We run a legged-robotics laboratory and need a small walking humanoid for research on walking, dancing and falling.
Our own workshop will build and repair it, because we mean to break it now and then.

1. Volume is three robots a year. Parts and purchases should stay under EUR 25,000 per robot, with no tooling that needs a larger series to pay back.
2. Twenty driven joints: five in each leg, four in each arm, two in the neck.
3. Standing height with straight legs at most 950 mm. Mass ready to run at most 18 kg.
4. It works indoors on dry, flat floors. One leg must take 1.5 times body weight in a step, and the robot must hold a crouch with both knees bent to 90 degrees.
5. It falls onto mats on purpose, many times a day, and the arms help to break the fall. Surfaces that wear must be replaceable with hand tools, without opening the robot.
6. The arms gesture and push lightly: 0.2 kg at full reach. No hands are needed.
7. It runs untethered for one hour at a mean draw of 150 W. Our chargers are for 22.2 V packs.
8. Between trials it hangs from our gantry by two lifting points. A slack line may catch the whole robot on one of them at 5 g.
9. An operator must be able to cut power to all joints from across the room, without a cable. One fault must not defeat this, and power must stay off until the operator restarts.
10. Our motion-capture room needs two 15 mm reflective balls with M3 studs at the front of the chest.
11. The workshop mills, turns, welds, cuts and bends sheet, and assembles electronics. Outside firms offer 3D printing in several materials, casting, moulding, forging, plating, anodising and circuit boards.

**Design reasoning**

**What steps, crouches and catches ask for**

I plan for 16.3 kg, a tenth under the limit. Standing on one leg puts 160 N on a foot, and a step of 1.5 times body weight puts 240 N there. A slack-line catch at 5 g is 16.3 × 9.81 × 5 = 800 N on one lifting point.

With a 150 mm thigh and a 162 mm shin, a knee bent to 50 degrees stands 66 mm off the line from hip to ankle. One-legged standing then asks 160 × 0.066 = 10.6 N m. At 90 degrees the lever is 110 mm: 8.8 N m per knee on two legs, and 26 N m in a hard step on one. With the weight on the toe, 106 mm ahead of the ankle, the step asks 25 N m of the ankle. With the foot under the body's middle, hip roll needs up to 240 × 0.074 = 17.8 N m.

**Two actuators, bought ten times each**

All leg joints get one type of quasi-direct drive: 33.5 N m peak, 11 N m continuous, 605 g, geared 9.1 to 1. The low ratio lets a landing turn the motor back, which spares the teeth. Arms and neck get a 165 g servo with 6.4 N m peak and 1.28 N m continuous.

One type throughout would be simpler, but it fails both ways. The servo can't hold a bent knee. Leg drives in the arms and neck would add 10 × 0.44 = 4.4 kg and bring the robot to 20.7 kg.

The drives sit directly at the joints. A belt from a higher ankle drive would lighten the swinging leg, but adds tensioners and a part that falls can upset. The price is 0.605 kg hanging 312 mm below the hip, or 0.059 kg m² for the hip to swing. At 100 rad/s² that is 6 N m, which the hip has to spare.

**Getting three 92 mm drives round a hip**

Upright yaw drives over the hips would make the pelvis feet reach about 136 mm from the middle. Leaning the yaw axes by 20 degrees brings the drive bodies inward and cuts that to about 109 mm. The roll drive hangs behind the thigh, splayed by 22 degrees. Roll and pitch axes cross at the hip's centre.

The thigh holds the pitch and knee drives. Its 150 mm leaves 58 mm between their housings, filled by a hollow beam. Each yaw drive sits in a ring milled from 6061, because the whole leg hangs on it.

**The knee carries the leg from one side**

Only the knee drive's output joins thigh to shin, so one plate takes all side bending. In a hard step with the leg leaning in, the floor's force passes 64 mm from the plate at its first screw row: 15.4 N m. There, 7 mm thick and 30 mm wide net, that gives 15,400 / 245 = 63 MPa. 6061 would carry this; I choose 7075-T6 for falls, whose side loads I don't know.

The folding knee ends on a rubber strip round the ankle housing. The controller's limits stop short of it.

**Nylon links with metal under every drive screw**

At three robots a year, injection moulds never pay back. Milled aluminium links would be stiffer, but eight angled, deeply pocketed leg links per robot would eat the price. So the links, trunk and covers are sintered in PA12, which allows curved housings and screw tunnels. Hollow parts need a way out for powder.

Nylon creeps under a screw head. Each screw that holds a leg drive to nylon therefore clamps a headed brass sleeve, pressed into a reamed 7 mm hole. At peak torque an output sleeve carries 33.5 / (6 × 0.022) = 254 N, about 5 MPa on the nylon. A case sleeve carries 155 N on a 3 mm seat, about 7 MPa. Where a servo is mounted on nylon, its screws bear on steel straps or a washer instead.

**Hanging the chest without trusting inserts**

Eyes screwed into the nylon deck would rely on threads in plastic. Instead each M6 eye stands in an 8 mm aluminium plate. Two M4 × 70 screws run from it through deck and shoulder mount to a steel bar under the frame's ledge. In a catch the front screw carries about 935 N, or 106 MPa.

A bought eye's ring of 4 mm wire may yield: 800 N bends it to about 365 MPa, and 304 stainless yields at about 200. So the eyes are turned and milled from 304, with a ring 5 mm deep and 8 mm thick, its edges rounded by 1.5 mm: 0.32 × 800 × 8.5 / 29.7 = 73 MPa. They stand only 25 mm high, because the head turns just above them.

The trunk's inner room is 94 mm deep. A 65 mm pack would leave 29 mm for boards, plugs and computer, so the battery stands on a shelf behind, under a trussed cage.

**Arms that end in paddles**

From the roll axis to the tip is at most about 375 mm. The 0.2 kg load asks 0.74 N m, the three servos 0.42, and plates and forearm about 0.4: roughly 1.6 N m. That is well under peak but over the continuous 1.28.

Laser-cut plates join the upper-arm servos, and one design of bent fork serves both elbows and the neck. The hollow paddle is cranked forward by 39 degrees, so it reaches ahead before the elbow bends. Its urethane tip meets the mat. The head weighs little: 0.5 kg at 80 mm is 0.4 N m for the neck.

**Power, stop and leads**

A 22.2 V, 9 Ah pack holds 200 Wh. The controller holds the motor rail to 30 A, with 60 A for a tenth of a second. Each drive and servo has its own fuse and supply pair, so the thin servo wires are protected too.

The wireless stop has two contacts, and each opens its own switch bank; the banks are in series. The bus board checks both before a restart, so a welded contact bars the start. A data line has only three drive addresses, so the legs need four lines; arms and neck take two more.

Leads leave the back through split grommets and the pelvis through a flared slot. They loop past the hips and lie in open clips and ties. They have no splices.

**Building it and opening it again**

The yaw drives go into the pelvis first, then frame, bars and boards, shoulders, deck and head. Legs and arms are hung on next. All leads are plugged into the boards while the chest is open. Only then does the computer tray close over the boards, on four screws, followed by the chest covers and battery. Thigh, shin, ankle, chest and head pads come off with one screw each, the cage's pads with two, paddle tips with four, and a worn sole comes off with its core after three.

**Check against the request**

1. Volume and price: suited to three a year; the price isn't shown, and has to be added up against EUR 25,000 before release, casting moulds included. Nylon links without moulds, two actuator types and parts shared between left and right serve the price.
2. Twenty joints: met, 5 + 5 + 4 + 4 + 2.
3. Height: met, 831 mm against 950. Mass: 16.3 kg planned against 18, to be confirmed on the scales.
4. Step and crouch: drive torque met up to 90 degrees of knee, with 26 N m at most against 33.5, and 8.8 N m in the crouch against 11. That 11 is an estimate, a third of the peak, and nylon keeps the drives warm, so how long they hold a crouch has to be measured. The rail's 60 A feeds only two drives at their full peak, so a push-off with more joints is to be tested. The printed hip may give 2 to 3 degrees at peak torque; stiffness and strength are to be tested.
5. Falls: to be tested. The arms' help is still open: at full reach a servo's peak holds only 6.4 / 0.375 = 17 N at the tip, so arm pose and tooth load must be worked out first. Pads, tips and soles are replaceable from outside: met. Chest, head and battery cage have pads too, because changing a worn cover or cage opens the robot: three on the chest, one on the chin and one on the back of the head, each 7 mm proud, and one on each of two rails behind the cage. The rails carry theirs to 6 mm past the stop radio, which would otherwise meet the mat first. The outsides of arms and hips have no pads in the model yet, and need them wherever a sideways fall lands.
6. Arm load: met for short pushes, missed as a continuous hold. Are short pushes enough for you? If not, the shoulders need servos with over 1.6 N m continuous.
7. Running time: met by calculation, 200 / 150 = 1.3 hours, at 22.2 V.
8. Catch: missed in the nylon frame. In a straight pull screws, plate and milled eyes have ample reserve: 106 MPa against 640 for class 8.8, 800 × 17 / 690 = 20 against 240, and 73 against 200. A catch on one eye pulls at a slant and bends its M6 shank too; that sum is still to be done. Then each eye is to be proof-loaded to 1.5 times the 800 N, also at a slant, before a robot hangs on it. But the frame is estimated at up to 38 MPa at one notch. Sintered PA12 breaks at about 48 MPa, too near for a hanging load, so the frame must be thickened there. How much nylon that takes, and whether the stress then only moves to the next corner, has to be worked out. The model below doesn't have this change, and it can't be released without it. Below the frame pelvis and legs still hang on screws in inserts, so the whole chain is then to be tested.
9. Stop: met in the circuit's layout for a welded contact or a shorted bank, to be proved by opening each channel. A fault in the receiver's shared electronics, or in the one ENABLE signal that keeps power off, isn't covered yet. Before release each bank needs a latch of its own that only the operator's restart resets, and the receiver needs proof that no single fault can hold both contacts closed. There are no brakes, so a stopped robot folds and needs its line or a mat.
10. Markers: met, one 15 mm ball with M3 stud at each front corner of the chest.

Two more trade-offs remain. A drive's encoder repeats every 360 / 9.1 = 39.6 degrees, so the robot must start hanging with straight legs. A battery change means six cage screws.

design.py (build123d, millimetres) builds the pieces and their assembly, and ends with product, the parts list, where each made piece names the folder of its shop programs. Its other words: bodies: what moves as one, the first standing still; joins: how the copies of a body hold; joints: a tree, each at 0 in the pose drawn; cables: drawn only; order: each copy with the way it comes from, and how far; show: about six seconds of the product at work; yearly: how many are made in a year; spec: the ratings, loads, sizes and flows of such a product; drives: what moves each axis; tools: tool points with their payload; balances: it walks, flies, swims or balances. Part 1 of 4:

FILE: design.py
"""Research biped with 20 driven joints: five in each leg, four in each arm, two in the neck.

Each link has a frame of its own on its joint: x outward on the robot's left, y to the back, z up.
The torso's origin lies midway between the hips. Right limbs mirror the left ones.
"""

from functools import cache
from math import atan2, cos, degrees, radians, sin, tan

from build123d import *


ADD, CUT, KEEP = Mode.ADD, Mode.SUBTRACT, Mode.INTERSECT
X, Y, Z = Vector(1, 0, 0), Vector(0, 1, 0), Vector(0, 0, 1)
FAR = 400

# ---------------------------------------------------------------- skeleton
HIP = (74, -17, -5)
YAW_LEAN, ROLL_SPLAY = 20, 22
YAW_IN, YAW_BACK = 5, 32  # from the hip's centre to the yaw axis
YAW_FACE, ROLL_FACE = 68, 57.5  # output faces of the two drives, from the hip
THIGH, SHIN, ANKLE_HEIGHT = 150, 162, 78
LEG_FACE, ANKLE_FACE = 24, 21  # output faces, from the leg's middle plane
SHOULDER, SHOULDER_RISE = (110, -20, 301), 30
YOKE_OUT, YOKE_DROP = 33, 20
UPPER_ARM, COUPLER_SLAB, COUPLER_LIP = 116, 9, 23
NECK = (0, -40, 334)
PADDLE_CRANK = 39

POSE = {"left": {"hip yaw": -2, "hip roll": -1, "hip pitch": 34, "knee": 50, "shoulder pitch": -6, "shoulder roll": 28, "arm twist": -5, "elbow": 18},
        "right": {"hip yaw": 0, "hip roll": 2, "hip pitch": 16, "knee": 49, "shoulder pitch": 2, "shoulder roll": 29, "arm twist": -4, "elbow": 8},
        "": {"neck pitch": 5, "neck yaw": -3}}
# The knee's limit follows the hip's pitch, in straight lines between these pairs, 2 degrees or more short of where the knee bumper lands
KNEE_LIMITS = {-40: 112, -20: 112, 0: 119, 16: 126, 36: 135}
# The hip's forward limit follows its outward roll in the same way, a degree or more short of where the thigh meets the yaw mount
HIP_PITCH_LIMITS = {0: 110, 45: 92}
LIMITS = {"hip yaw": (-40, 40), "hip roll": (-25, max(HIP_PITCH_LIMITS)), "hip pitch": (-40, max(HIP_PITCH_LIMITS.values())), "knee": (0, max(KNEE_LIMITS.values())), "ankle": (-60, 60),
          "shoulder pitch": (-150, 150), "shoulder roll": (0, 120), "arm twist": (-90, 90), "elbow": (0, 120),
          "neck pitch": (-35, 25), "neck yaw": (-70, 70)}
# The controller also keeps links apart: a turned head looks up by 22 at most.
HOMING = {"hip pitch": 70, "knee": 145}  # with the hip so far forward, the bumper lands on the thigh and on nothing else

# ---------------------------------------------------------------- fasteners
CLEAR = {2.5: 2.9, 3: 3.4, 4: 4.5}
HEAD_ROOM = {2.5: 5.2, 3: 6.4, 4: 8}
INSERT_LENGTH = {2.5: 4, 3: 5, 4: 8}
PITCH = {2.5: 0.45, 3: 0.5, 4: 0.7, 6: 1}
SEAT = 4  # wall under the head of each screw in a drive or servo
# Where a leg drive is screwed to nylon, each screw clamps a headed sleeve metal to metal, and the sleeves carry the torque
SLEEVE_D, SLEEVE_KNURL, SLEEVE_HEAD, OUTPUT_SLEEVE = 7, 7.08, (10, 1), 8
# Each sleeve's hole is reamed, and its land is spot-faced longer than its shank, so the head clamps the nylon before the tip lands
SPOT_FACE_D, SLEEVE_SQUEEZE = 10.5, 0.05
SLEEVE_CORED, LAND_STOCK = 6, 0.6  # the hole and the land's stock as sintered
LEAD_IN = 0.6
CLIP, CLIP_BORE, CLIP_SLIT = (12, 12, 6), 7, 3  # open clips on the legs; the wires go in one by one
LEG_WIRE, THIN_PAIR = 2.8, 2  # one silicone core of 1.5 mm2; a twisted pair of 0.34 mm2
TIE_BAND, TIE_HEAD = (1, 2.5), 4.5
SMALL_TIE, MIDDLE_TIE, LARGE_TIE = 6, 8, 11  # bores of the ties, drawn tight
SADDLE, SADDLE_BRIDGE = (7, 8), 2.6  # a printed tie point: across and along the wires, and the bridge that lies inside the tie
SEAM, PRINTED_PLAY = 0.5, 0.4

# ---------------------------------------------------------------- leg drive (Unitree A1 size), output face at z = 0
DRIVE_D, DRIVE_LENGTH = 92, 44
DRIVE_BODY_D, DRIVE_STEP = 85, -30
DRIVE_NOSE_D, DRIVE_FLANGE = 58, -8
OUTPUT_D, OUTPUT_CIRCLE, OUTPUT_FAN, OUTPUT_DEPTH = 54, 44, 48, 12
CASE_CIRCLE, DRIVE_TAP, CAP_TAP = 72, 10, 6
PILOT_D, PILOT_HEIGHT, DOWEL_D, DOWEL_HEIGHT = 28, 1.5, 4, 2.5
PILOT_PLAY, PILOT_BEVEL, DOWEL_HOLE = 0.05, 0.4, 4.2  # in milled plates
RING_D, RING_TOP, RING_BEVEL = 92, -1.5, 4.5
POWER_PLUG, POWER_PLUG_AT, PLUG_SUNK, PLUG_GRIP = (11, 16, 8), -32, 3.5, 0.02  # XT30
DATA_PLUG, DATA_PLUG_AT, DATA_PLUG_PITCH = (12, 5, 7), 20, 14  # JST EH, four pins; each drive and servo has one socket in and one out
LID_CIRCLE, LID_SCREW_D = 80, 3.8
CAP_HEIGHT, CAP_WALL = 11, 2.5

# ---------------------------------------------------------------- servo (Dynamixel X540 size), horn face at z = 0
SERVO_WIDTH, SERVO_LENGTH, SERVO_DEPTH, SERVO_NOSE = 33.5, 58.5, 44, 13.75
HORN_D, HORN_CIRCLE, HORN_PROUD, HORN_THICK = 26, 22, 2.6, 5
HUB_D, HUB_HEIGHT = 10, 2  # the horn's pilot
SERVO_SPAN = SERVO_DEPTH + 2 * HORN_PROUD
IDLER_FLOAT = 0.4  # the idler slides on its stub: in while a fork goes on, then out to the fork's cheek
FORK_SPAN = SERVO_SPAN + IDLER_FLOAT
SERVO_SEAMS = (14, 30)
SHIM = (7, 32, 0.5)  # fills a printed slot beside a servo; picked from 0.2 to 0.8
STRAP, ROOF_STRAP = (7, 32, 2), (7, 40, 2)  # steel under the heads of each two screws that hold a servo to nylon
SERVO_TAIL = SERVO_LENGTH - SERVO_NOSE
SERVO_ROWS, SERVO_GAUGE, SERVO_TAP = (-4, -36), 24, 5
SERVO_PLUG_AT, SERVO_AXLE_D = -27, 10
ELBOW_DROP = COUPLER_SLAB + SERVO_TAIL

# ---------------------------------------------------------------- torso
CHEST_Y, FLANGE_Y, BACK_Y = -85, -62, 44
TORSO_WALL, FLANGE_WALL, COVER_WALL = 5, 7, 6
LEDGE_Z, CREASE_Z, DECK_Z, DECK_TOP = 259, 275, 310, 323
TORSO_ROWS = [(55, 79), (128, 92), (200, 105), (238, 112), (LEDGE_Z, 113)]  # height, half width
PANEL_TOP_HALF, PANEL_TAPER = 80, 10.5
FLANK_DEPTH, FLANK_RADIUS, BACK_BEVEL = 18, 18, 24
BELLY_CENTRE, BELLY_RADIUS, BELLY_SLOPE = 241, 135, 40
TOWER_HALF, ROOM_FLOOR = 63.5, 110
WAIST_Z, WAIST_SEAT, WAIST_SCREWS, WAIST_PEG = 118, 6, [(18, -47), (56, -47), (5, 33)], (37, -47)
PELVIS_D, PELVIS_CIRCLE, PELVIS_DOME = 110, 101, (114, 170, 28)  # dome: from, to, radius at its top
MOUNT_SEAT, MOUNT_HEAD_ROOM, MOUNT_BEVEL = 3.3, 6, 0.8
HATCHWAY = [(62, 124), (80, 226), (66, 240), (42, 240), (42, 292)]  # half of the opening behind the chest panel
PANEL_SCREWS = [(-55, 251), (55, 251), (-39, 113), (0, 107), (39, 113)]
STRIP_SCREWS_LOW, STRIP_SCREWS_HIGH = [(-54, 286), (54, 286)], [(-34, 301), (0, 301), (34, 301)]
FLANK_SCREW_TOP, FLANK_SCREWS = [(90, 251)], [(99, 221), (93, 190), (89, 171), (83, 141)]
DEEP_SEAT, SHALLOW_SEAT = 14, 6  # cover under the heads of the long and the short chest screws
STRIP_TOP_Y = -68
DECK_PLAN = [(31, -65), (94, -36), (94, 30), (80, BACK_Y)]
DECK_SCREWS, DECK_SEAT, DECK_BEVEL = [(70, -39), (70, 30)], 8.5, (8, 8)
EYE_AT, EYE_D, EYE_BORE, EYE_THICK, EYE_SHANK = (87, -20), 22, 12, 8, 9
# Each eye stands in a plate that is let into the deck, and bolted through deck and shoulder mount to a steel bar in a ribbed beam under the ledge
EYE_PLATE, EYE_PLATE_THICK = [(42, -28), (63, -48), (DECK_PLAN[1][0], -34, 1), (DECK_PLAN[1][0], -6, 1), (88, -3), (80, 36), (63, 36), (63, -6), (42, -12)], 8
LEDGE_BAR, LEDGE_BAR_Z, LEDGE_BEAM = (13, 83, 4), 249.5, (80, 245)  # beam: its outer side and its underside
LEDGE_RIBS, LEDGE_RIB, LEDGE_RIB_FOOT = (-46, -30, -12), 4, (104.5, 210)
MOUNT_FACE, MOUNT_LIP = -10, -7.5  # the shoulder mount ends this far behind the horn: beside the servo, and under it
FACET_FROM, FACET_ANGLE, FACET_THICK = (65, -66), 23, 4
MARKER_AT, MARKER_D = (79, -81, 288), 15
SHELF_Z, SHELF_Y = 169, 126
CAGE_HALF, CAGE_Y, CAGE_TOP, CAGE_WALL = 52, 117, 307, 5
CAGE_SCREW_X, CAGE_SCREW_Z, CAGE_TUBE = 56, (176, 230, 292), 64
BATTERY = (92, 65, 130)
PACK_LEADS_AT, PACK_BOOT, CAGE_NOTCH = (58, 207), (10, 16, 3), 22  # the leads leave the pack's side in a notch that is open to the cage's edge
CAGE_PEG_Z, CAGE_PEG = 281, (6, 3, 8)  # two tapered pegs draw the cage down onto its pads: root, tip, length
FOAM, FOAM_GAP, FOAM_ZS = (60, 18, 5), 3.6, (194, 238)  # squeezed by 28 %
# Wear pads, screwed on from outside: one design on chest, chin and back of the head, and a long one on each of the cage's rails, which reach past the radio
BODY_PAD, CHEST_PADS, CHIN_PAD_Z, NAPE_PAD_Z = (40, 24, 8), [(-34, 228), (34, 228), (0, 140)], 17, 60
CAGE_RAIL, CAGE_RAIL_Z = (38, 50, 158), (174, 298)  # rail: its inner side, outer side and end
CAGE_RAIL_WINDOWS = [[(153, 194), (153, 278), (121, 236)], [(119, 187), (119, 228), (150, 187)], [(119, 285), (119, 244), (150, 285)]]
CAGE_PAD, CAGE_PAD_SCREWS = (12, 124, 8), (-56, 56)
PACK_SOCKET_AT, PACK_FLANGE, PACK_BODY, PACK_HOLES = (75, 224), (16, 34, 3), (8.4, 16, 13), 25  # XT60 for panels
RADIO, RADIO_AT, AERIAL = (70, 32, 80), (0, 128, 173), (10, 66)
RADIO_HOLES = [(x, z) for x in (-24, 24) for z in (16, 64)]
RADIO_PLUG = (14.5, 5, 7)  # JST EH, five pins
BOARD_THICK, BOARD_Y, BOARD_EDGE = 1.6, 33, 4.5
POWER_BOARD, POWER_BOARD_Z = (108, 94), 175
BUS_BOARD, BUS_BOARD_Z, BUS_HOLE_INSET = (108, 44), 247, 14
# Middles of the plugs on the two boards; each drive and each servo has an outlet of its own
LEG_PORTS = {f"{side} {joint}": (s * (6.5 + 8.5 * k), -39) for side, s in (("left", 1), ("right", -1)) for k, joint in enumerate(("hip pitch", "knee", "hip yaw", "hip roll", "ankle"))}
FUSE_Y, FUSE_PEG = -22.2, 2.4  # over each leg outlet stands a blade fuse in a holder, which has a peg
ARM_JOINTS = ("shoulder pitch", "shoulder roll", "arm twist", "elbow")
SERVO_PORTS = {name: (3 + 5.2 * k, 11) for k, name in enumerate((*(f"right {joint}" for joint in ARM_JOINTS), "neck pitch", "neck yaw", *(f"left {joint}" for joint in ARM_JOINTS)))}
POWER_PORTS = {"pack": (-35, 41), "radio": (-9, 42), "computer": (47, 32), "bus board": (43.5, 22), "fan": (29.5, 22), **LEG_PORTS, **SERVO_PORTS}
LINE_PORTS = {name: (13.3 * (k - 3), -17) for k, name in enumerate(("right hip", "right thigh", "right arm", "neck", "left arm", "left thigh", "left hip"))}
BUS_PORTS = {"supply": (-48, 8), "computer": (23, 17), "inertial unit": (46.5, 17), **LINE_PORTS}
TRAY_Y, TRAY_THICK, TRAY_POSTS = -10, 3, [(x, z) for x in (-64, 64) for z in (178, 216)]
COMPUTER, COMPUTER_Z, COMPUTER_HOLES, COMPUTER_LIFT = (85, 56), 197, (58, 49), 5
IMU, IMU_Z, IMU_HOLES = (38, 24, 9), 284, 30
FAN, FAN_AT, FAN_HOLES = (40, 10), (36, 15), 32
NECK_LEAD_AT, NECK_LEAD_HOLE, CROTCH_Y, CROTCH_SLOT = (-52, 8), 14, -21, (18, 15)
CROTCH_FLARE, CROTCH_TIE_AT = 3, (7, -24, 122)  # the slot's mouth is flared, and each thigh's wires are tied to a post above it
RADIO_SLOT = (18, 8)
LEG_LEAD_AT, ARM_LEAD_AT, RADIO_LEAD_AT = (70, 154), (91, 241), (0, 155)  # holes in the back
GROMMET_HOLE, GROMMET_BORE, GROMMET_D, GROMMET_NOSE, GROMMET_PANEL, GROMMET_LIP = 16, 11, 20, 18, 3, 2  # the holes pass the plugs
GROMMET_SLIT = 0.3  # the grommets go round the leads once these are in
VENT, VENT_PITCH, VENT_Z = (4.5, 14), 8, 133  # air inlets under the battery shelf

# ---------------------------------------------------------------- head and arms
HEAD_RIM, HEAD_TOP, HEAD_WALL = 23, 102, 4
HEAD_HALF, HEAD_CROWN_HALF, HEAD_RADIUS, HEAD_BLEND = 78, 59, 13, 10
HEAD_FRONT, HEAD_BACK, FACE_LEAN, NAPE_LEAN = -52, 108, 3, 14
VISOR, VISOR_Z, VISOR_GROOVE = (86, 28), 48, 2
FACE_SCREW = (-36, 52)
FACE_STOP, FACE_STOPS = (9, 12, 5), [(-69.5, 9), (0, 72), (69.5, 9)]  # three seats in the shell keep the face plate from turning about its two screws
CRADLE_HALF, CRADLE_SCREWS = 36, [(x, y) for x in (-30, 30) for y in (2, 38)]
FORK_SHEET, FORK_BEND, FORK_WEB, FORK_HALF, FORK_EYE, FORK_BORE = 3, 3, 31, 13, 15, HUB_D + 0.2
FORK_TIP, FORK_HOLES, FORK_WINDOW, FORK_WINDOW_AT = 5, (0, 45, 135, 180), (14, 5), 20  # the cheeks cover half of horn and idler
FORK_REACH = FORK_WEB + FORK_SHEET
YOKE_BASE, YOKE_HALF, YOKE_HOLES = 6.5, 15, (135, 180, 225, 270)
YOKE_BEVEL, YOKE_FILLET, YOKE_BORE = 6, 3, HUB_D + 0.1
YOKE_EYE = [(-9, 14), (-3.5, 13), (-3.5, -3), (5, -9), (3, -15.5), (-9, -14)]  # about the roll axis
HORN_WASHER = (28, 11, 1.5)  # spreads the twist horn's eight screws over the nylon: outside, bore, thickness
ELBOW_EAR = (7, 9)
ARM_SHEET = 2.5
ARM_OUTLINE = [(-17, 2), (17, 2), (20, -40), (42, -72), (42, -109), (-8, -109), (-17, -58)]
ARM_WINDOWS = [[(-9, -11), (10, -11), (-6, -37)], [(-7, -46), (14, -43), (34, -74)], [(-9, -55), (22, -76), (-5, -72)], [(0, -86), (36, -86), (36, -96), (0, -96)]]
EAR_TIP, EAR_HALF, EAR_TAB = (17.5, 25.5), 16, 3.5
PADDLE_ROWS = [(-16, 50, 20, 2), (10, 50, 19, 3), (48, 50, 16, 8), (85, 47, 12.5, 7), (118, 37, 9.5, 3), (155, 37, 9.5, 3)]  # along, width, back, bevel
PADDLE_FRONT, PADDLE_END, PADDLE_WALL = 9.5, 194, 3
PADDLE_SCREWS = [(x, y) for x in (-13.5, 13.5) for y in (-7, 7)]
TONGUE, TIP_SCREWS = (31, 7, 38), [(x, s) for x in (-11.5, 11.5) for s in (125, 139)]

# ---------------------------------------------------------------- legs
YAW_PLATE, YAW_SIDES, YAW_FRONT, YAW_BEVEL, HIP_ARCH = 12, (-40, 56), -43, (14, 7.5), 53
YAW_TAB, YAW_TAB_ANGLE = (60, 14, 10), 42
YAW_COVER, YAW_COVER_AT, YAW_COVER_HOLES = (18, 15, 2), (26, 42), (11, 8)
YAW_STOP, YAW_STOP_HALF, YAW_STOPS, YAW_OVERRUN, YAW_STOP_PLAY = (43.7, 4.4, 4.9), 8, (120, 240), 4, 0.4  # two curved lugs in grooves: radius, width and height
HIP_DISC_D, HIP_DISC, HIP_CHEEK, HIP_BULGE = 60, 7.5, 12, 47
ROLL_CLOCK, PITCH_CLOCK = 4, -12  # the bolt circles are turned so that the roll screws' tunnels pass between the pitch screws
THIGH_FRONT, THIGH_FACET = -57, (-12, 7.5)  # the ridge across the thigh runs out at this x, and rises outward at this angle
THIGH_ROWS = [(-18, -6, 18, -41, 38, 2), (-33, -19, 28, -50, 27, 12), (-62, -21, 29, -62, 12, 3), (-70, -21, 29, THIGH_FRONT, 12, 9), (6 - THIGH, -18, 27, THIGH_FRONT, 12, 9)]
SHIN_FRONT, SHIN_INNER, SHIN_OUTER = -53, -12, 29
SHIN_STEP = [(-70, -79), (-18, -119), (30, -119)]  # under this line the shin's cheek steps back to the ankle's ring
SHIN_ROWS = [(1, SHIN_INNER, SHIN_OUTER, SHIN_FRONT, 0, 8), (-56, SHIN_INNER, SHIN_OUTER, SHIN_FRONT, 13, 8), (-106, SHIN_INNER, SHIN_OUTER, SHIN_FRONT, 8, 2), (-SHIN, -9, 19, -45, 20, 4)]  # z, inner, outer, front, back, bevel
LINK_WALL, KNEE_GAP = 4.5, 2
HATCH, HATCH_AT = (36, 38, 6), (-2, -78)
THIGH_PAD, THIGH_PAD_Z, THIGH_PAD_SCREW = (30, 34, 6), -126, 9
SHIN_PAD, SHIN_PAD_Z, SHIN_PAD_SCREW = (29, 50, 5), -25, -16
ANKLE_PAD, ANKLE_PAD_AT = (17, 18, 6), (10, -49, -125)
# A folding knee ends on this strip round the ankle's ring: against the hip roll drive, or with the hip well forward against the thigh
BUMPER, BUMPER_SPAN = (20, 3), (-35, 55)
BUMPER_MIDDLE = (DRIVE_STEP + SEAM + RING_TOP - RING_BEVEL) / 2  # amid the ring's land, clear of the ankle bracket's crank
PAD_X, PAD_SUNK, PAD_SEAT = 2, 1, 3
KNEE_DISC_D, KNEE_HUB, KNEE_PLATE, KNEE_ARM, KNEE_ARM_WIDTH, KNEE_ARM_LEAN = 64, 1, 7, 100, 36, 17
KNEE_ARM_HOLES = [(x, -55 - 13 * k) for x in (-13, 13) for k in range(4)]
CLAMP_THICK, CLAMP_SCREW = 3, 40
BRACKET_D, BRACKET_THICK, BRACKET_SPAN, BRACKET_BOTTOM = 58, 6, (-45, 23), -60.5
BRACKET_DISH, BRACKET_SLOT, BRACKET_SLOTS = (28, 1), (7, -32, -39), (5, -15)  # slots: width, from, to
BRACKET_FLANGE, BRACKET_KNEE, BRACKET_HEEL, BRACKET_CORNER = 17, -45, -43, -49
BRACKET_SHELF = -50  # flush with the foot core, so that both swing under the knee bumper
CORE_THICK, FOOT_SCREWS = 15, [(14, -55.5), (-14, -55.5), (-36, -55.5)]
CORE_OUTLINE = [(23, -71), (23, -50), (-22, -50), (-42, -43), (-80, -58), (-95, -62), (-95, -71)]
CORE_KEYS, CORE_KEY_D = [(y, -66) for y in (2, -26, -54, -78)], 4
SOLE_WIDTH, SOLE_EDGE, HEEL, TOE = 34, 6, 32, -106
SOLE_TOP, SOLE_TOE_TOP, SOLE_ARCH = -61, -55, 2.5


# ================================================================ places
def axes(origin, z, y):
    """A place with the given z and y directions."""
    return Location(Plane(origin, x_dir=Vector(y).cross(Vector(z)), z_dir=z))


def on_circle(d, angles, z=0):
    return [Pos(d / 2 * cos(radians(a)), d / 2 * sin(radians(a)), z) for a in angles]


def within(place, pattern):
    return [place * p for p in pattern]


def from_front(spots, y):
    """Places at (x, z) whose axes point to the front."""
    return [axes((x, y, z), -Y, Z) for x, z in spots]


def from_back(spots, y):
    return [axes((x, y, z), Y, Z) for x, z in spots]


def both(spots):
    return [*spots, *((-x, v) for x, v in reversed(spots))]


def flip(place):
    """The same place on the robot's right."""
    p = Plane(place)
    return axes(*(Vector(-v.X, v.Y, v.Z) for v in (p.origin, p.z_dir, p.y_dir)))


def board_holes(size, top_inset=0):
    return [Pos(i * (size[0] / 2 - BOARD_EDGE - inset), k * (size[1] / 2 - BOARD_EDGE)) for i in (-1, 1) for k, inset in ((-1, 0), (1, top_inset))]


OVER = Rot(0, 180, 0)
DIAGONALS = (45, 135, 225, 315)
OUTPUT_HOLES = on_circle(OUTPUT_CIRCLE, [a + b for a in (0, 180) for b in (-OUTPUT_FAN, 0, OUTPUT_FAN)])
DOWEL = Pos(0, OUTPUT_CIRCLE / 2)
CASE_HOLES = on_circle(CASE_CIRCLE, range(30, 360, 60), DRIVE_FLANGE)
DRIVE_BACK = Pos(0, 0, -DRIVE_LENGTH) * OVER
CAP_HOLES = on_circle(CASE_CIRCLE, DIAGONALS)
POWER_SOCKET = DRIVE_BACK * Pos(0, POWER_PLUG_AT, -PLUG_SUNK)
DATA_IN, DATA_OUT = (DRIVE_BACK * Pos(s * DATA_PLUG_PITCH / 2, DATA_PLUG_AT, -PLUG_SUNK) for s in (-1, 1))
HORN_HOLES, ALL_HORN_HOLES = on_circle(HORN_CIRCLE, DIAGONALS), on_circle(HORN_CIRCLE, range(0, 360, 45))
SERVO_BACK, IDLER = Pos(0, 0, -SERVO_SPAN) * OVER, Pos(0, 0, -FORK_SPAN) * OVER
SERVO_IN, SERVO_OUT = (SERVO_BACK * Pos(s * DATA_PLUG_PITCH / 2, SERVO_PLUG_AT, -HORN_PROUD - PLUG_SUNK) for s in (1, -1))
SERVO_SHIMS = [axes((SERVO_WIDTH / 2, y, -SERVO_SPAN / 2), X, Z) for y in SERVO_ROWS]
SERVO_STRAPS = {s: [axes((s * (SERVO_WIDTH / 2 + SEAT), y, -SERVO_SPAN / 2), s * X, Z) for y in SERVO_ROWS] for s in (-1, 1)}
ROOF_STRAP_AT = axes((SERVO_WIDTH / 2 + SEAT, sum(SERVO_ROWS) / 2, -(SERVO_SPAN + SERVO_GAUGE) / 2), X, Y)
SERVO_SIDE = {s: [axes((s * SERVO_WIDTH / 2, y, -SERVO_SPAN / 2 + k * SERVO_GAUGE / 2), s * X, Y) for y in SERVO_ROWS for k in (-1, 1)] for s in (-1, 1)}

HIP_TILT = Rot(0, -YAW_LEAN, 0) * Rot(0, 0, -ROLL_SPLAY)
HIP_CENTRE = Pos(YAW_IN, -YAW_BACK, 0)
YAW_AXIS = Pos(HIP) * HIP_TILT * HIP_CENTRE.inverse()
SHOULDER_AXIS = Pos(SHOULDER) * Rot(0, -SHOULDER_RISE, 0)
ARM_AXIS = Pos(YOKE_OUT, -IDLER_FLOAT / 2, -YOKE_DROP) * Rot(0, SHOULDER_RISE, 0)
ELBOW_AXIS = Pos(-IDLER_FLOAT / 2, 0, -ELBOW_DROP)

# Drives and servos: each case on the link that carries it, each output on the link that it turns
YAW_OUTPUT = axes((0, 0, YAW_FACE), -Z, Y)
YAW_DRIVE = YAW_AXIS * YAW_OUTPUT
ROLL_DRIVE = HIP_CENTRE * axes((0, ROLL_FACE, 0), -Y, -Z) * Rot(0, 0, -60)
ROLL_OUTPUT = HIP_TILT * axes((0, ROLL_FACE, 0), -Y, X) * Rot(0, 0, ROLL_CLOCK)
PITCH_DRIVE, PITCH_OUTPUT = axes((LEG_FACE, 0, 0), X, Z), axes((LEG_FACE, 0, 0), X, -Y) * Rot(0, 0, PITCH_CLOCK)
KNEE_DRIVE, KNEE_OUTPUT = axes((LEG_FACE, 0, -THIGH), X, -Z), Rot(-KNEE_ARM_LEAN, 0, 0) * axes((LEG_FACE, 0, 0), X, Z)
ANKLE_DRIVE, ANKLE_OUTPUT = axes((ANKLE_FACE, 0, -SHIN), X, -Z) * Rot(0, 0, 60), axes((ANKLE_FACE, 0, 0), X, Z)
SHOULDER_HORN = axes((0, 0, 0), X, -Y)
SHOULDER_SERVO = SHOULDER_AXIS * SHOULDER_HORN
ROLL_SERVO = axes((0, -SERVO_SPAN / 2, 0), -Y, Z)
TWIST_HORN = axes((0, 0, 0), -Z, -Y)
TWIST_SERVO = Pos(0, 0, -UPPER_ARM) * TWIST_HORN
ELBOW_HORN = axes((FORK_SPAN / 2, 0, 0), X, -Z)
ELBOW_SERVO = ELBOW_AXIS * ELBOW_HORN
NECK_HORN = axes((FORK_SPAN / 2, 0, 0), X, -Y)
NECK_SERVO = Pos(NECK) * NECK_HORN
HEAD_SERVO = Pos(0, 0, FORK_REACH) * TWIST_HORN

WAIST_HOLES = [Pos(x, y, WAIST_Z) for x, y in both(WAIST_SCREWS)]
PACK_SOCKET = from_back([PACK_SOCKET_AT], BACK_Y)[0]
PACK_SCREWS = within(PACK_SOCKET, [Pos(0, s * PACK_HOLES / 2) for s in (-1, 1)])
GROMMETS = from_back(both([LEG_LEAD_AT, ARM_LEAD_AT]), BACK_Y)
CAGE_ROOM_Y, CAGE_ROOM_Z = BACK_Y + BATTERY[1] + FOAM_GAP, SHELF_Z + BATTERY[2] + FOAM_GAP
# Clips of the leg's bundle: it runs along z, and the slit opens toward y
YAW_CLIP, THIGH_CLIP, SHIN_CLIP = axes((YAW_SIDES[1] + 5.5, 44, 38), Z, X), axes((34, -27, -80), Z, X), axes((6, 15.5, -86), X, Y)
# Ties round the thigh's wires: these run along z, and the tie point lies toward -y
CROTCH_TIE, BACK_TIE, INNER_TIE = axes(CROTCH_TIE_AT, -Z, Y), axes((-13, 20, -74), -Z, Y), axes((-26.5, -4, -76), -Z, -X)
YAW_COVER_PLACE = axes((YAW_SIDES[1], *YAW_COVER_AT), X, Z)
YAW_COVER_SCREWS = [Pos(i * YAW_COVER_HOLES[0] / 2, k * YAW_COVER_HOLES[1] / 2) for i in (-1, 1) for k in (-1, 1)]
# Bright inserts on the outside of each leg, for further markers
YAW_SPOT, THIGH_SPOT, SHIN_SPOT = axes((52, 3, 56), (3, 0, 2), Y), axes((28.2, -38, -100), X, Z), axes((SHIN_OUTER, -37, -32), X, Z)
DECK_HOLES = [Pos(x, y, DECK_Z) for x, y in DECK_SCREWS]
EYE, LEDGE_BAR_AT = Pos(*EYE_AT, DECK_TOP), Pos(DECK_SCREWS[0][0], (DECK_SCREWS[0][1] + DECK_SCREWS[1][1]) / 2, LEDGE_BAR_Z)
LEDGE_BAR_HOLES = [Pos(0, y - LEDGE_BAR_AT.position.Y) for _, y in DECK_SCREWS]
BATTERY_AT = Pos(0, BACK_Y + BATTERY[1] / 2, SHELF_Z)
PACK_LEADS = axes((BATTERY[0] / 2, *PACK_LEADS_AT), X, Z)
PELVIS_HOLES = on_circle(PELVIS_CIRCLE, range(0, 360, 30), DRIVE_FLANGE)
FACET = Pos(*FACET_FROM, 0) * Rot(0, 0, FACET_ANGLE)
FACET_SCREW = FACET * axes((27, FACET_THICK, 274), -Y, Z)
MARKER_FOOT = axes((MARKER_AT[0], MARKER_AT[1] + MARKER_D / 2 - 1, MARKER_AT[2]), -Y, Z)
CAGE_HOLES = from_back(both([(CAGE_SCREW_X, z) for z in CAGE_SCREW_Z]), BACK_Y)
CAGE_PEGS = from_back(both([(CAGE_SCREW_X, CAGE_PEG_Z)]), BACK_Y)
CAGE_PADS_AT = from_back(both([(sum(CAGE_RAIL[:2]) / 2, sum(CAGE_RAIL_Z) / 2)]), CAGE_RAIL[2])
CAGE_PAD_HOLES = [p * Pos(0, s) for p in CAGE_PADS_AT for s in CAGE_PAD_SCREWS]
CHEST_PADS_AT = from_front(CHEST_PADS, CHEST_Y + PAD_SUNK)
RADIO_SOCKET = Pos(0, RADIO[1] / 2, PLUG_SUNK) * OVER
RADIO_WAY = axes((-23, BACK_Y - TORSO_WALL, 123.5), (0.3, 1, 0.6), (0, -0.6, 1))  # into the shelf, under the power board's edge
POWER_HOLES, BUS_HOLES = board_holes(POWER_BOARD), board_holes(BUS_BOARD, BUS_HOLE_INSET)
RADIO_SCREWS = from_front([(x, RADIO_AT[2] + z) for x, z in RADIO_HOLES], RADIO_AT[1])
POWER_BOARD_AT, BUS_BOARD_AT, IMU_AT = from_front([(0, POWER_BOARD_Z), (0, BUS_BOARD_Z), (0, IMU_Z)], BOARD_Y)
IMU_SCREWS = [Pos(s * IMU_HOLES / 2, 0) for s in (-1, 1)]
COMPUTER_AT = axes((0, TRAY_Y - TRAY_THICK - COMPUTER_LIFT, COMPUTER_Z), -Y, Z)
COMPUTER_SCREWS = [Pos(i * COMPUTER_HOLES[0] / 2 - 10, k * COMPUTER_HOLES[1] / 2) for i in (-1, 1) for k in (-1, 1)]
FAN_PLACE = Pos(*FAN_AT, DECK_Z) * OVER
FAN_SCREWS = [Pos(i * FAN_HOLES / 2, k * FAN_HOLES / 2) for i in (-1, 1) for k in (-1, 1)]
FACE = Pos(0, HEAD_FRONT, HEAD_RIM) * Rot(-FACE_LEAN, 0, 0)
CHIN_PAD_AT = FACE * axes((0, PAD_SUNK, CHIN_PAD_Z), -Y, Z)
NAPE_PAD_AT = Pos(0, HEAD_BACK, HEAD_RIM) * Rot(NAPE_LEAN, 0, 0) * axes((0, -PAD_SUNK, NAPE_PAD_Z), Y, Z)
CRADLE_TOP = FORK_REACH + HORN_PROUD + SERVO_DEPTH + SEAT + SEAM
CRADLE_HOLES = [Pos(x, y, CRADLE_TOP) * OVER for x, y in CRADLE_SCREWS]
FACE_LUG = axes((HEAD_HALF - 16, *FACE_SCREW), X, Z)
YOKE_SCREWS = on_circle(HORN_CIRCLE, YOKE_HOLES)
YOKE_CHEEKS = [within(ARM_AXIS * ROLL_SERVO, YOKE_SCREWS), within(ARM_AXIS * ROLL_SERVO * IDLER, [flip(p) for p in YOKE_SCREWS])]
PADDLE = Pos(0, 0, -FORK_REACH) * Rot(-PADDLE_CRANK, 0, 0)
PADDLE_ROOT = [Pos(x, y, -FORK_REACH) for x, y in PADDLE_SCREWS]
TIP_HOLES = from_front([(x, -s) for x, s in TIP_SCREWS], PADDLE_FRONT)
HATCH_PLACE = axes((LEG_FACE + RING_TOP, *HATCH_AT), X, Z)
HATCH_SCREWS = [Pos(0, s * (HATCH[1] / 2 - 5)) for s in (-1, 1)]
THIGH_PAD_AT = axes((PAD_X, THIGH_FRONT + PAD_SUNK, THIGH_PAD_Z), -Y, Z)
SHIN_PAD_AT = axes((PAD_X + 3, SHIN_FRONT + PAD_SUNK, SHIN_PAD_Z), -Y, Z)
ANKLE_PAD_PLACE = axes(ANKLE_PAD_AT, -Y, Z)
BUMPER_AT = axes((ANKLE_FACE + BUMPER_MIDDLE - BUMPER[0] / 2, 0, -SHIN), X, Z) * Rot(0, 0, BUMPER_SPAN[0])
CLAMP_AT = KNEE_OUTPUT * Pos(0, 0, KNEE_HUB + KNEE_PLATE + CLAMP_THICK - CLAMP_SCREW) * OVER
KNEE_ARM_SCREWS = [Pos(x, y) for x, y in KNEE_ARM_HOLES]
FOOT_HOLES = [axes((BRACKET_FLANGE, y, z), X, Z) for y, z in FOOT_SCREWS]


# ================================================================ features
def outline(points, plane=Plane.XY, radius=0):
    """A flat figure through corners (u, v) or (u, v, radius)."""
    face = Face(Wire.make_polygon([(p[0], p[1], 0) for p in points]))
    for p in points:
        if r := p[2] if len(p) > 2 else radius:
            face = face.fillet_2d(r, [min(face.vertices(), key=lambda v: (Vector(v) - Vector(p[0], p[1])).length)])
    return plane * face


def rectangle(width, height, plane=Plane.XY, radius=0, at=(0, 0)):
    return outline([(at[0] + i * width / 2, at[1] + k * height / 2) for i, k in ((-1, -1), (1, -1), (1, 1), (-1, 1))], plane, radius)


def along_x(points, x0, x1, mode=ADD, radius=0):
    """Extrudes a figure in (y, z) from x0 to x1."""
    extrude(outline(points, Plane.YZ.offset(x0), radius), x1 - x0, dir=X, mode=mode)


def along_y(points, y0, y1, mode=ADD, radius=0):
    """Extrudes a figure in (x, z) from y0 to y1."""
    extrude(outline(points, Plane.XZ.offset(-y0), radius), y1 - y0, dir=Y, mode=mode)


def along_z(points, z0, z1, mode=ADD, radius=0, place=Pos()):
    """Extrudes a figure in (x, y) of a place from z0 to z1."""
    extrude(outline(points, Plane(place).offset(z0), radius), z1 - z0, dir=Plane(place).z_dir, mode=mode)


def block(x0, x1, y0, y1, z0, z1, mode=ADD, radius=0, place=Pos()):
    along_z([(x0, y0), (x1, y0), (x1, y1), (x0, y1)], z0, z1, mode, radius, place)


def slab(size, z0, z1, mode=ADD, radius=0, place=Pos(), play=0):
    w, h = size[0] / 2 + play, size[1] / 2 + play
    block(-w, w, -h, h, z0, z1, mode, radius, place)


def turned(points, place=Pos(), mode=ADD):
    """Revolves a figure in (radius, z) about the z axis of a place."""
    revolve(place * outline(points, Plane.XZ), Axis(Plane(place).origin, Plane(place).z_dir), mode=mode)


def stop_outline(middle, half_angle, play=0):
    """A yaw stop's lug, or with play its groove: an arc with round ends."""
    with BuildSketch() as figure:
        SlotArc(Edge.make_circle(YAW_STOP[0], start_angle=middle - half_angle, end_angle=middle + half_angle), YAW_STOP[1] + 2 * play)
    return figure.sketch.face()


def bosses(places, d, z0, z1, mode=ADD):
    with Locations(*within_z(places, (z0 + z1) / 2)):
        Cylinder(d / 2, abs(z1 - z0), mode=mode)


def within_z(places, z):
    return [p * Pos(0, 0, z) for p in places]


def holes(places, d, z0, z1):
    bosses(places, d, z0, z1, CUT)


def screw_holes(places, d, seat, room=0):
    """Clearance holes through a seat, with room for the heads above it."""
    holes(places, CLEAR[d], -SEAM, seat + SEAM)
    if room:
        holes(places, HEAD_ROOM[d], seat, seat + room)


def sleeve_land(length):
    return length - SLEEVE_HEAD[1] + SLEEVE_SQUEEZE


def sleeve_holes(places, length, room):
    holes(places, SLEEVE_D, -SEAM, length)
    holes(places, SPOT_FACE_D, sleeve_land(length), length + room)


def insert_holes(places, d, beyond=2):
    holes(places, d + 1, -INSERT_LENGTH[d] - beyond, 0)


def body_pad_seats(places):
    """Shallow pockets for wear pads in a cover, each with a boss behind the wall for its insert."""
    bosses(places, 10, -9, -1)
    for place in places:
        slab(BODY_PAD, 0, 3, CUT, 2, place, 0.2)
    insert_holes(places, 3)


def drive_ring(place):
    """The sleeve and end wall that hold a leg drive."""
    r = RING_D / 2
    turned([(0, DRIVE_STEP + SEAM), (r, DRIVE_STEP + SEAM), (r, RING_TOP - RING_BEVEL), (r - RING_BEVEL, RING_TOP), (0, RING_TOP)], place)


def drive_pocket(place):
    """Room for a drive, 0.3 clear, with lead-ins; its nose is the pilot and its flange the stop."""
    nose, body, back = (DRIVE_NOSE_D + PRINTED_PLAY) / 2, DRIVE_BODY_D / 2 + 0.3, DRIVE_D / 2 + 1
    turned([(0, 0), (nose, 0), (nose, DRIVE_FLANGE + LEAD_IN), (nose + LEAD_IN, DRIVE_FLANGE), (body, DRIVE_FLANGE), (body, DRIVE_STEP + SEAM + LEAD_IN),
            (body + LEAD_IN, DRIVE_STEP + SEAM), (back, DRIVE_STEP + SEAM), (back, -DRIVE_LENGTH - 10), (0, -DRIVE_LENGTH - 10)], place, CUT)
    sleeve_holes(within(place, CASE_HOLES), SEAT, 4)


def output_seat(place, room, metal=False):
    """Pilot recess, dowel hole and six screws on a drive's output; in nylon the screws pass through sleeves."""
    r = (PILOT_D + (PILOT_PLAY if metal else PRINTED_PLAY)) / 2
    turned([(0, 0), (r + PILOT_BEVEL, 0), (r, PILOT_BEVEL), (r, PILOT_HEIGHT + SEAM), (0, PILOT_HEIGHT + SEAM)], place, CUT)
    holes([place * DOWEL], DOWEL_HOLE if metal else DOWEL_D + PRINTED_PLAY, 0, DOWEL_HEIGHT + SEAM)
    if metal:
        screw_holes(within(place, OUTPUT_HOLES), 4, SEAT, room)
    else:
        sleeve_holes(within(place, OUTPUT_HOLES), OUTPUT_SLEEVE, room)


def cable_clip(place):
    slab(CLIP, -CLIP[2] / 2, CLIP[2] / 2, radius=3, place=place)
    block(-CLIP[0] / 2, CLIP[0] / 2, -CLIP[1] / 2 - 2, 0, -CLIP[2] / 2, CLIP[2] / 2, place=place)
    holes([place], CLIP_BORE, -CLIP[2] / 2, CLIP[2] / 2)
    block(-CLIP_SLIT / 2, CLIP_SLIT / 2, 0, CLIP[1], -CLIP[2] / 2, CLIP[2] / 2, CUT, place=place)


def tie_point(place, bore, foot):
    """A saddle, which reaches so far from the tie's middle, with a curved tunnel for the tie."""
    (wide, long), r, play = SADDLE, bore / 2, PRINTED_PLAY / 2
    block(-wide / 2, wide / 2, -foot, SADDLE_BRIDGE - r, -long / 2, long / 2, radius=1, place=place)
    turned([(r, -TIE_BAND[1] / 2 - play), (r + TIE_BAND[0] + 3 * play, -TIE_BAND[1] / 2 - play), (r + TIE_BAND[0] + 3 * play, TIE_BAND[1] / 2 + play), (r, TIE_BAND[1] / 2 + play)], place, CUT)


def strap_pockets(places, size, room):
    for place in places:
        slab(size, 0, room, CUT, 1, place, PRINTED_PLAY / 2)


def servo_room(place, play=0.4, beyond=0, free=0):
    """Room for a servo's case. It bears on the sides that are screwed; free: the play on the other."""
    block(-SERVO_WIDTH / 2, SERVO_WIDTH / 2 + free, -SERVO_TAIL - play, SERVO_NOSE + play, -HORN_PROUD - SERVO_DEPTH - play - beyond, -HORN_PROUD + play + beyond, CUT, place=place)


def sunk_heads(places, d):
    """A bought unit's own screws, each head in its counterbore."""
    holes(places, d + 0.8, -1.2, 0)
    bosses(places, d, -1.2, -0.2)
    holes(places, 0.4 * d, -1, 0)


def mirrored(left):
    with BuildPart() as right:
        add(mirror(left, Plane.YZ, mode=Mode.PRIVATE))
    return right.part


# ================================================================ bought parts
@cache
def make_screw(standard, d, length):
    """ISO 4762 cap screw or ISO 7380 button screw."""
    head, key = {2.5: (4.5, 2), 3: (5.5, 2.5), 4: (7, 3)}[d] if standard == "ISO4762" else {2.5: (4.7, 1.5), 3: (5.7, 2), 4: (7.6, 2.5)}[d]
    high = d if standard == "ISO4762" else 0.55 * d
    crown = [(head / 2, 0.9 * high), (0.45 * head, high)] if standard == "ISO4762" else [(head / 2, 0.15 * high), (0.45 * head, 0.4 * high), (0.2 * head + 0.1, high)]
    with BuildPart() as screw:
        turned([(0, -length), (0.38 * d, -length), (d / 2, 0.12 * d - length), (d / 2, 0), (head / 2, 0), *crown, (0, high)])
        with BuildSketch(Plane.XY.offset(high)):
            RegularPolygon(key / 2, 6, major_radius=False)
        extrude(amount=-0.55 * high, mode=CUT)
    return screw.part


@cache
def make_insert(d):
    with BuildPart() as insert:
        turned([(d / 2, 0), (d / 2 + 0.5, 0), (d / 2 + 0.5, -INSERT_LENGTH[d]), (d / 2, -INSERT_LENGTH[d])])
    return insert.part


@cache
def make_sleeve(length):
    bore, r, (head, thick) = CLEAR[4] / 2, SLEEVE_KNURL / 2, SLEEVE_HEAD
    with BuildPart() as sleeve:
        turned([(bore, 0), (r - 0.3, 0), (r, 0.3), (r, length - thick), (head / 2, length - thick), (head / 2, length), (bore, length)])
    return sleeve.part

@cache
def make_drive_case():
    """Stator, planetary stage, output bearing, encoder and driver in one case."""
    nose, body, back, bore = DRIVE_NOSE_D / 2, DRIVE_BODY_D / 2, DRIVE_D / 2, OUTPUT_D / 2 + 0.05
    with BuildPart() as case:
        turned([(0, -OUTPUT_DEPTH - 0.1), (bore, -OUTPUT_DEPTH - 0.1), (bore, -1), (nose - 0.5, -1), (nose, -1.5), (nose, DRIVE_FLANGE), (body - 0.5, DRIVE_FLANGE), (body, DRIVE_FLANGE - 0.5),
                (body, DRIVE_STEP), (back, DRIVE_STEP), (back, 4.5 - DRIVE_LENGTH), (back - 1, 4.5 - DRIVE_LENGTH), (back - 1, 2 - DRIVE_LENGTH), (back - 3, -DRIVE_LENGTH), (0, -DRIVE_LENGTH)])
        holes(CASE_HOLES, 4, -DRIVE_TAP, 0)
        holes(within(DRIVE_BACK, CAP_HOLES), 3, -CAP_TAP, 0)
        slab(POWER_PLUG, 0, PLUG_SUNK, CUT, 1.5, POWER_SOCKET, -PLUG_GRIP)
        for socket in (DATA_IN, DATA_OUT):
            slab(DATA_PLUG, 0, PLUG_SUNK, CUT, place=socket, play=-PLUG_GRIP)
        sunk_heads(within(DRIVE_BACK, on_circle(LID_CIRCLE, range(0, 360, 60))), LID_SCREW_D)
    return case.part


@cache
def make_drive_output():
    with BuildPart() as output:
        turned([(0, -OUTPUT_DEPTH), (OUTPUT_D / 2, -OUTPUT_DEPTH), (OUTPUT_D / 2, 0), (PILOT_D / 2, 0), (PILOT_D / 2, PILOT_HEIGHT - 0.4), (PILOT_D / 2 - 0.4, PILOT_HEIGHT), (0, PILOT_HEIGHT)])
        turned([(0, 0), (DOWEL_D / 2, 0), (DOWEL_D / 2, DOWEL_HEIGHT - 0.4), (DOWEL_D / 2 - 0.4, DOWEL_HEIGHT), (0, DOWEL_HEIGHT)], DOWEL)
        holes(OUTPUT_HOLES, 4, -DRIVE_TAP, 0)
    return output.part


@cache
def make_servo_case():
    half, front, back = SERVO_WIDTH / 2, -HORN_PROUD, -HORN_PROUD - SERVO_DEPTH
    with BuildPart() as case:
        block(-half, half, -SERVO_TAIL, SERVO_NOSE, back, front, radius=2.5)
        for depth in SERVO_SEAMS:
            block(-half, half, -SERVO_TAIL, SERVO_NOSE, front - depth, front - depth + SEAM, CUT)
            block(0.3 - half, half - 0.3, 0.3 - SERVO_TAIL, SERVO_NOSE - 0.3, front - depth, front - depth + SEAM, radius=2.2)
        for face in (Pos(), SERVO_BACK):
            holes([face], HORN_D + 0.4, -HORN_THICK - 0.1, 0)
            sunk_heads([face * Pos(i * (half - 3.2), y, front) for i in (-1, 1) for y in (SERVO_NOSE - 3.2, 3.2 - SERVO_TAIL)], LID_SCREW_D)
        holes([Pos()], SERVO_AXLE_D + 0.06, -18, 0)
        bosses([SERVO_BACK], SERVO_AXLE_D - 0.06, -HORN_THICK - 0.1, -SEAM)
        holes(SERVO_SIDE[1] + SERVO_SIDE[-1], 2.5, -SERVO_TAP, 0)
        for socket in (SERVO_IN, SERVO_OUT):
            slab(DATA_PLUG, 0, PLUG_SUNK, CUT, place=socket, play=-PLUG_GRIP)
    return case.part


@cache
def make_servo_horn():
    with BuildPart() as horn:
        turned([(0, -17.9), (SERVO_AXLE_D / 2, -17.9), (SERVO_AXLE_D / 2, -HORN_THICK), (HORN_D / 2, -HORN_THICK), (HORN_D / 2, 0),
                (HUB_D / 2, 0), (HUB_D / 2, HUB_HEIGHT - PILOT_BEVEL), (HUB_D / 2 - PILOT_BEVEL, HUB_HEIGHT), (0, HUB_HEIGHT)])
        sunk_heads([Pos(0, 0, HUB_HEIGHT)], 5.5)
        holes(ALL_HORN_HOLES, 2.5, -HORN_THICK, 0)
    return horn.part


@cache
def make_servo_idler():
    with BuildPart() as idler:
        turned([(SERVO_AXLE_D / 2, -HORN_THICK), (HORN_D / 2, -HORN_THICK), (HORN_D / 2, -0.3), (HORN_D / 2 - 0.3, 0), (SERVO_AXLE_D / 2, 0)])
        holes(ALL_HORN_HOLES, 2.5, -HORN_THICK, 0)
    return idler.part


@cache
def make_power_plug():
    with BuildPart() as plug:
        slab(POWER_PLUG, 0, POWER_PLUG[2], radius=1.5)
        for y in (-3, 0, 3):
            slab((POWER_PLUG[0], 1), POWER_PLUG[2] - 0.6, POWER_PLUG[2], CUT, place=Pos(0, y))
    return plug.part


@cache
def make_data_plug(size=DATA_PLUG, pins=4):
    with BuildPart() as plug:
        slab(size, 0, size[2])
        holes([Pos(2.5 * (k - (pins - 1) / 2), 0) for k in range(pins)], 1.5, size[2] - 1.5, size[2])
    return plug.part


@cache
def make_cable_tie(bore):
    thick, wide = TIE_BAND
    with BuildPart() as tie:
        bosses([Pos()], bore + 2 * thick, -wide / 2, wide / 2)
        slab((TIE_HEAD, TIE_HEAD), -TIE_HEAD / 2, TIE_HEAD / 2, radius=0.8, place=Pos(0, (bore + TIE_HEAD) / 2 + SEAM))
        holes([Pos()], bore, -wide, wide)
    return tie.part


@cache
def make_bumper():
    with BuildPart() as bumper:
        revolve(rectangle(BUMPER[1], BUMPER[0], Plane.XZ, at=((RING_D + BUMPER[1]) / 2, BUMPER[0] / 2)), Axis.Z, BUMPER_SPAN[1] - BUMPER_SPAN[0])
    return bumper.part


@cache
def make_pack_socket():
    with BuildPart() as socket:
        slab(PACK_FLANGE, 0, PACK_FLANGE[2], radius=4)
        slab(PACK_BODY, -PACK_BODY[2], 0, radius=1)
        slab(PACK_BODY, PACK_FLANGE[2] - 8, PACK_FLANGE[2], CUT, 1, play=-1 - PLUG_GRIP)
        holes([Pos(0, s * PACK_HOLES / 2) for s in (-1, 1)], 3.2, 0, PACK_FLANGE[2])
    return socket.part


@cache
def make_pack_plug():
    with BuildPart() as plug:
        slab(PACK_BODY, 0, 8, radius=1)
        slab(PACK_BODY, -7.5, 0, radius=1, play=-1)
    return plug.part


@cache
def make_grommet():
    bore, neck, lip, nose = GROMMET_BORE / 2, GROMMET_HOLE / 2, GROMMET_D / 2, GROMMET_NOSE / 2
    with BuildPart() as grommet:
        turned([(bore, GROMMET_LIP, 1), (lip, GROMMET_LIP, 1.5), (lip, 0), (neck, 0), (neck, -GROMMET_PANEL), (nose, -GROMMET_PANEL),
                (neck - SEAM, -GROMMET_PANEL - 2 * GROMMET_LIP), (bore, -GROMMET_PANEL - 2 * GROMMET_LIP, 0.5)])
        block(-GROMMET_SLIT / 2, GROMMET_SLIT / 2, 0, GROMMET_D, -GROMMET_D, GROMMET_D, CUT)
    return grommet.part


@cache
def make_marker():
    with BuildPart() as marker:
        with Locations((0, 0, MARKER_D / 2 - 1)):
            Sphere(MARKER_D / 2)
        slab((MARKER_D, MARKER_D), -2, 0, CUT)
        bosses([Pos()], 3, -INSERT_LENGTH[3], 0)
    return marker.part


@cache
def make_battery():
    with BuildPart() as pack:
        slab(BATTERY, 0, BATTERY[2])
        fillet(pack.edges(), 5)
        slab(PACK_BOOT, 0, PACK_BOOT[2], radius=4, place=BATTERY_AT.inverse() * PACK_LEADS)
    return pack.part


@cache
def make_radio():
    """Receiver of the wireless stop, with its whip aerial."""
    w, d, h = RADIO
    with BuildPart() as radio:
        block(-w / 2, w / 2, 0, d, 0, h)
        fillet(radio.edges(), 3)
        turned([(0, h), (AERIAL[0] / 2 + 1, h), (AERIAL[0] / 2, h + 12), (AERIAL[0] / 2 - 0.5, h + AERIAL[1] - 1), (AERIAL[0] / 2 - 1.5, h + AERIAL[1]), (0, h + AERIAL[1])], Pos(-20, 11))
        for s in (-1, 1):
            slab((19, 40), -0.5, 0, CUT, 2, axes((s * w / 2, d / 2 + 2, h / 2), s * X, Z))
            bosses([axes((s * w / 2, d / 2 + 2, 13), s * X, Z)], 5, 0, 0.8)
        slab(RADIO_PLUG, 0, PLUG_SUNK, CUT, place=RADIO_SOCKET, play=-PLUG_GRIP)
        holes(from_front(RADIO_HOLES, 0), 3, -8, 0)
    return radio.part


@cache
def make_computer():
    """Single-board computer, 85 x 56, with its heat sink and ports"""
    with BuildPart() as computer:
        slab(COMPUTER, 0, BOARD_THICK, radius=3)
        block(-34, 14, -20, 20, BOARD_THICK, 8)
        for y in range(-20, 20, 4):
            block(-34, 14, y + 1.3, y + 2.7, 8, 22)
        for y in (-18, 0, 18):
            block(24, COMPUTER[0] / 2, y - 7.5, y + 7.5, BOARD_THICK, 16)
        holes(COMPUTER_SCREWS, CLEAR[2.5], 0, BOARD_THICK)
    return computer.part


@cache
def make_inertial_unit():
    with BuildPart() as unit:
        slab(IMU, 0, 2, radius=3)
        slab((IMU_HOLES - 8, IMU[1]), 2, IMU[2], radius=2)
        holes(IMU_SCREWS, CLEAR[3], 0, 2)
    return unit.part


@cache
def make_fan():
    size, thick = FAN
    with BuildPart() as fan:
        slab((size, size), 0, thick, radius=3)
        holes([Pos()], size - 3, 0, thick)
        bosses([Pos()], 18, 1, thick)
        for a in (0, 90):
            slab((size - 2, 2), thick - 1.5, thick, place=Rot(0, 0, a))
        for k in range(7):
            block(7, 17, -4, 4, -0.4, 0.4, place=Rot(0, 0, k * 360 / 7) * Pos(0, 0, 4.5) * Rot(40, 0, 0))
        holes(FAN_SCREWS, CLEAR[3], 0, thick)
    return fan.part


# ================================================================ torso
def panel_half(z):
    return PANEL_TOP_HALF - (LEDGE_Z - z) * tan(radians(PANEL_TAPER))


def torso_section(z, half, wall=0):
    """Flat breast, bevelled and rounded flanks, bevelled back."""
    w, front, back = half - wall, CHEST_Y + wall, BACK_Y - wall
    side = [(panel_half(z) - wall / 4, front, 0), (w, front + FLANK_DEPTH - wall / 3, FLANK_RADIUS - wall), (w, back - BACK_BEVEL, 30 - wall), (w - BACK_BEVEL, back, 14 - wall)]
    return outline([*side, *((-x, y, r) for x, y, r in reversed(side))], Plane.XY.offset(z))


@cache
def torso_skin(wall=0):
    """The trunk up to the shoulder ledges, undercut below the breast by a cone; with a wall, the room inside it."""
    slope = tan(radians(BELLY_SLOPE))
    r = BELLY_RADIUS - wall / cos(radians(BELLY_SLOPE))
    with BuildPart() as skin:
        loft([torso_section(z, half, wall) for z, half in TORSO_ROWS])
        turned([(0, -10), (r - 10 * slope, -10), (r + 140 * slope, 140), (0, 140)], axes((0, CHEST_Y, BELLY_CENTRE), Y, X), KEEP)
    return skin.part


@cache
def torso_room():
    with BuildPart() as room:
        add(torso_skin(TORSO_WALL))
        block(-FAR, FAR, FLANGE_Y + FLANGE_WALL, FAR, ROOM_FLOOR, LEDGE_Z - TORSO_WALL, KEEP)
    return room.part


def shelf_sections(wall=0):
    rows = [(SHELF_Z - wall, 58, 22, SHELF_Y), (142, 44, 14, SHELF_Y), (98 + 5 * wall, 24, 6, 60 + 4 * wall)]  # z, half width, bevel, back
    return [outline(both([(w - wall, BACK_Y - 2 + wall), (w - wall, y - wall - 1.2 * bevel), (w - wall - bevel, y - wall)]), Plane.XY.offset(z)) for z, w, bevel, y in rows]
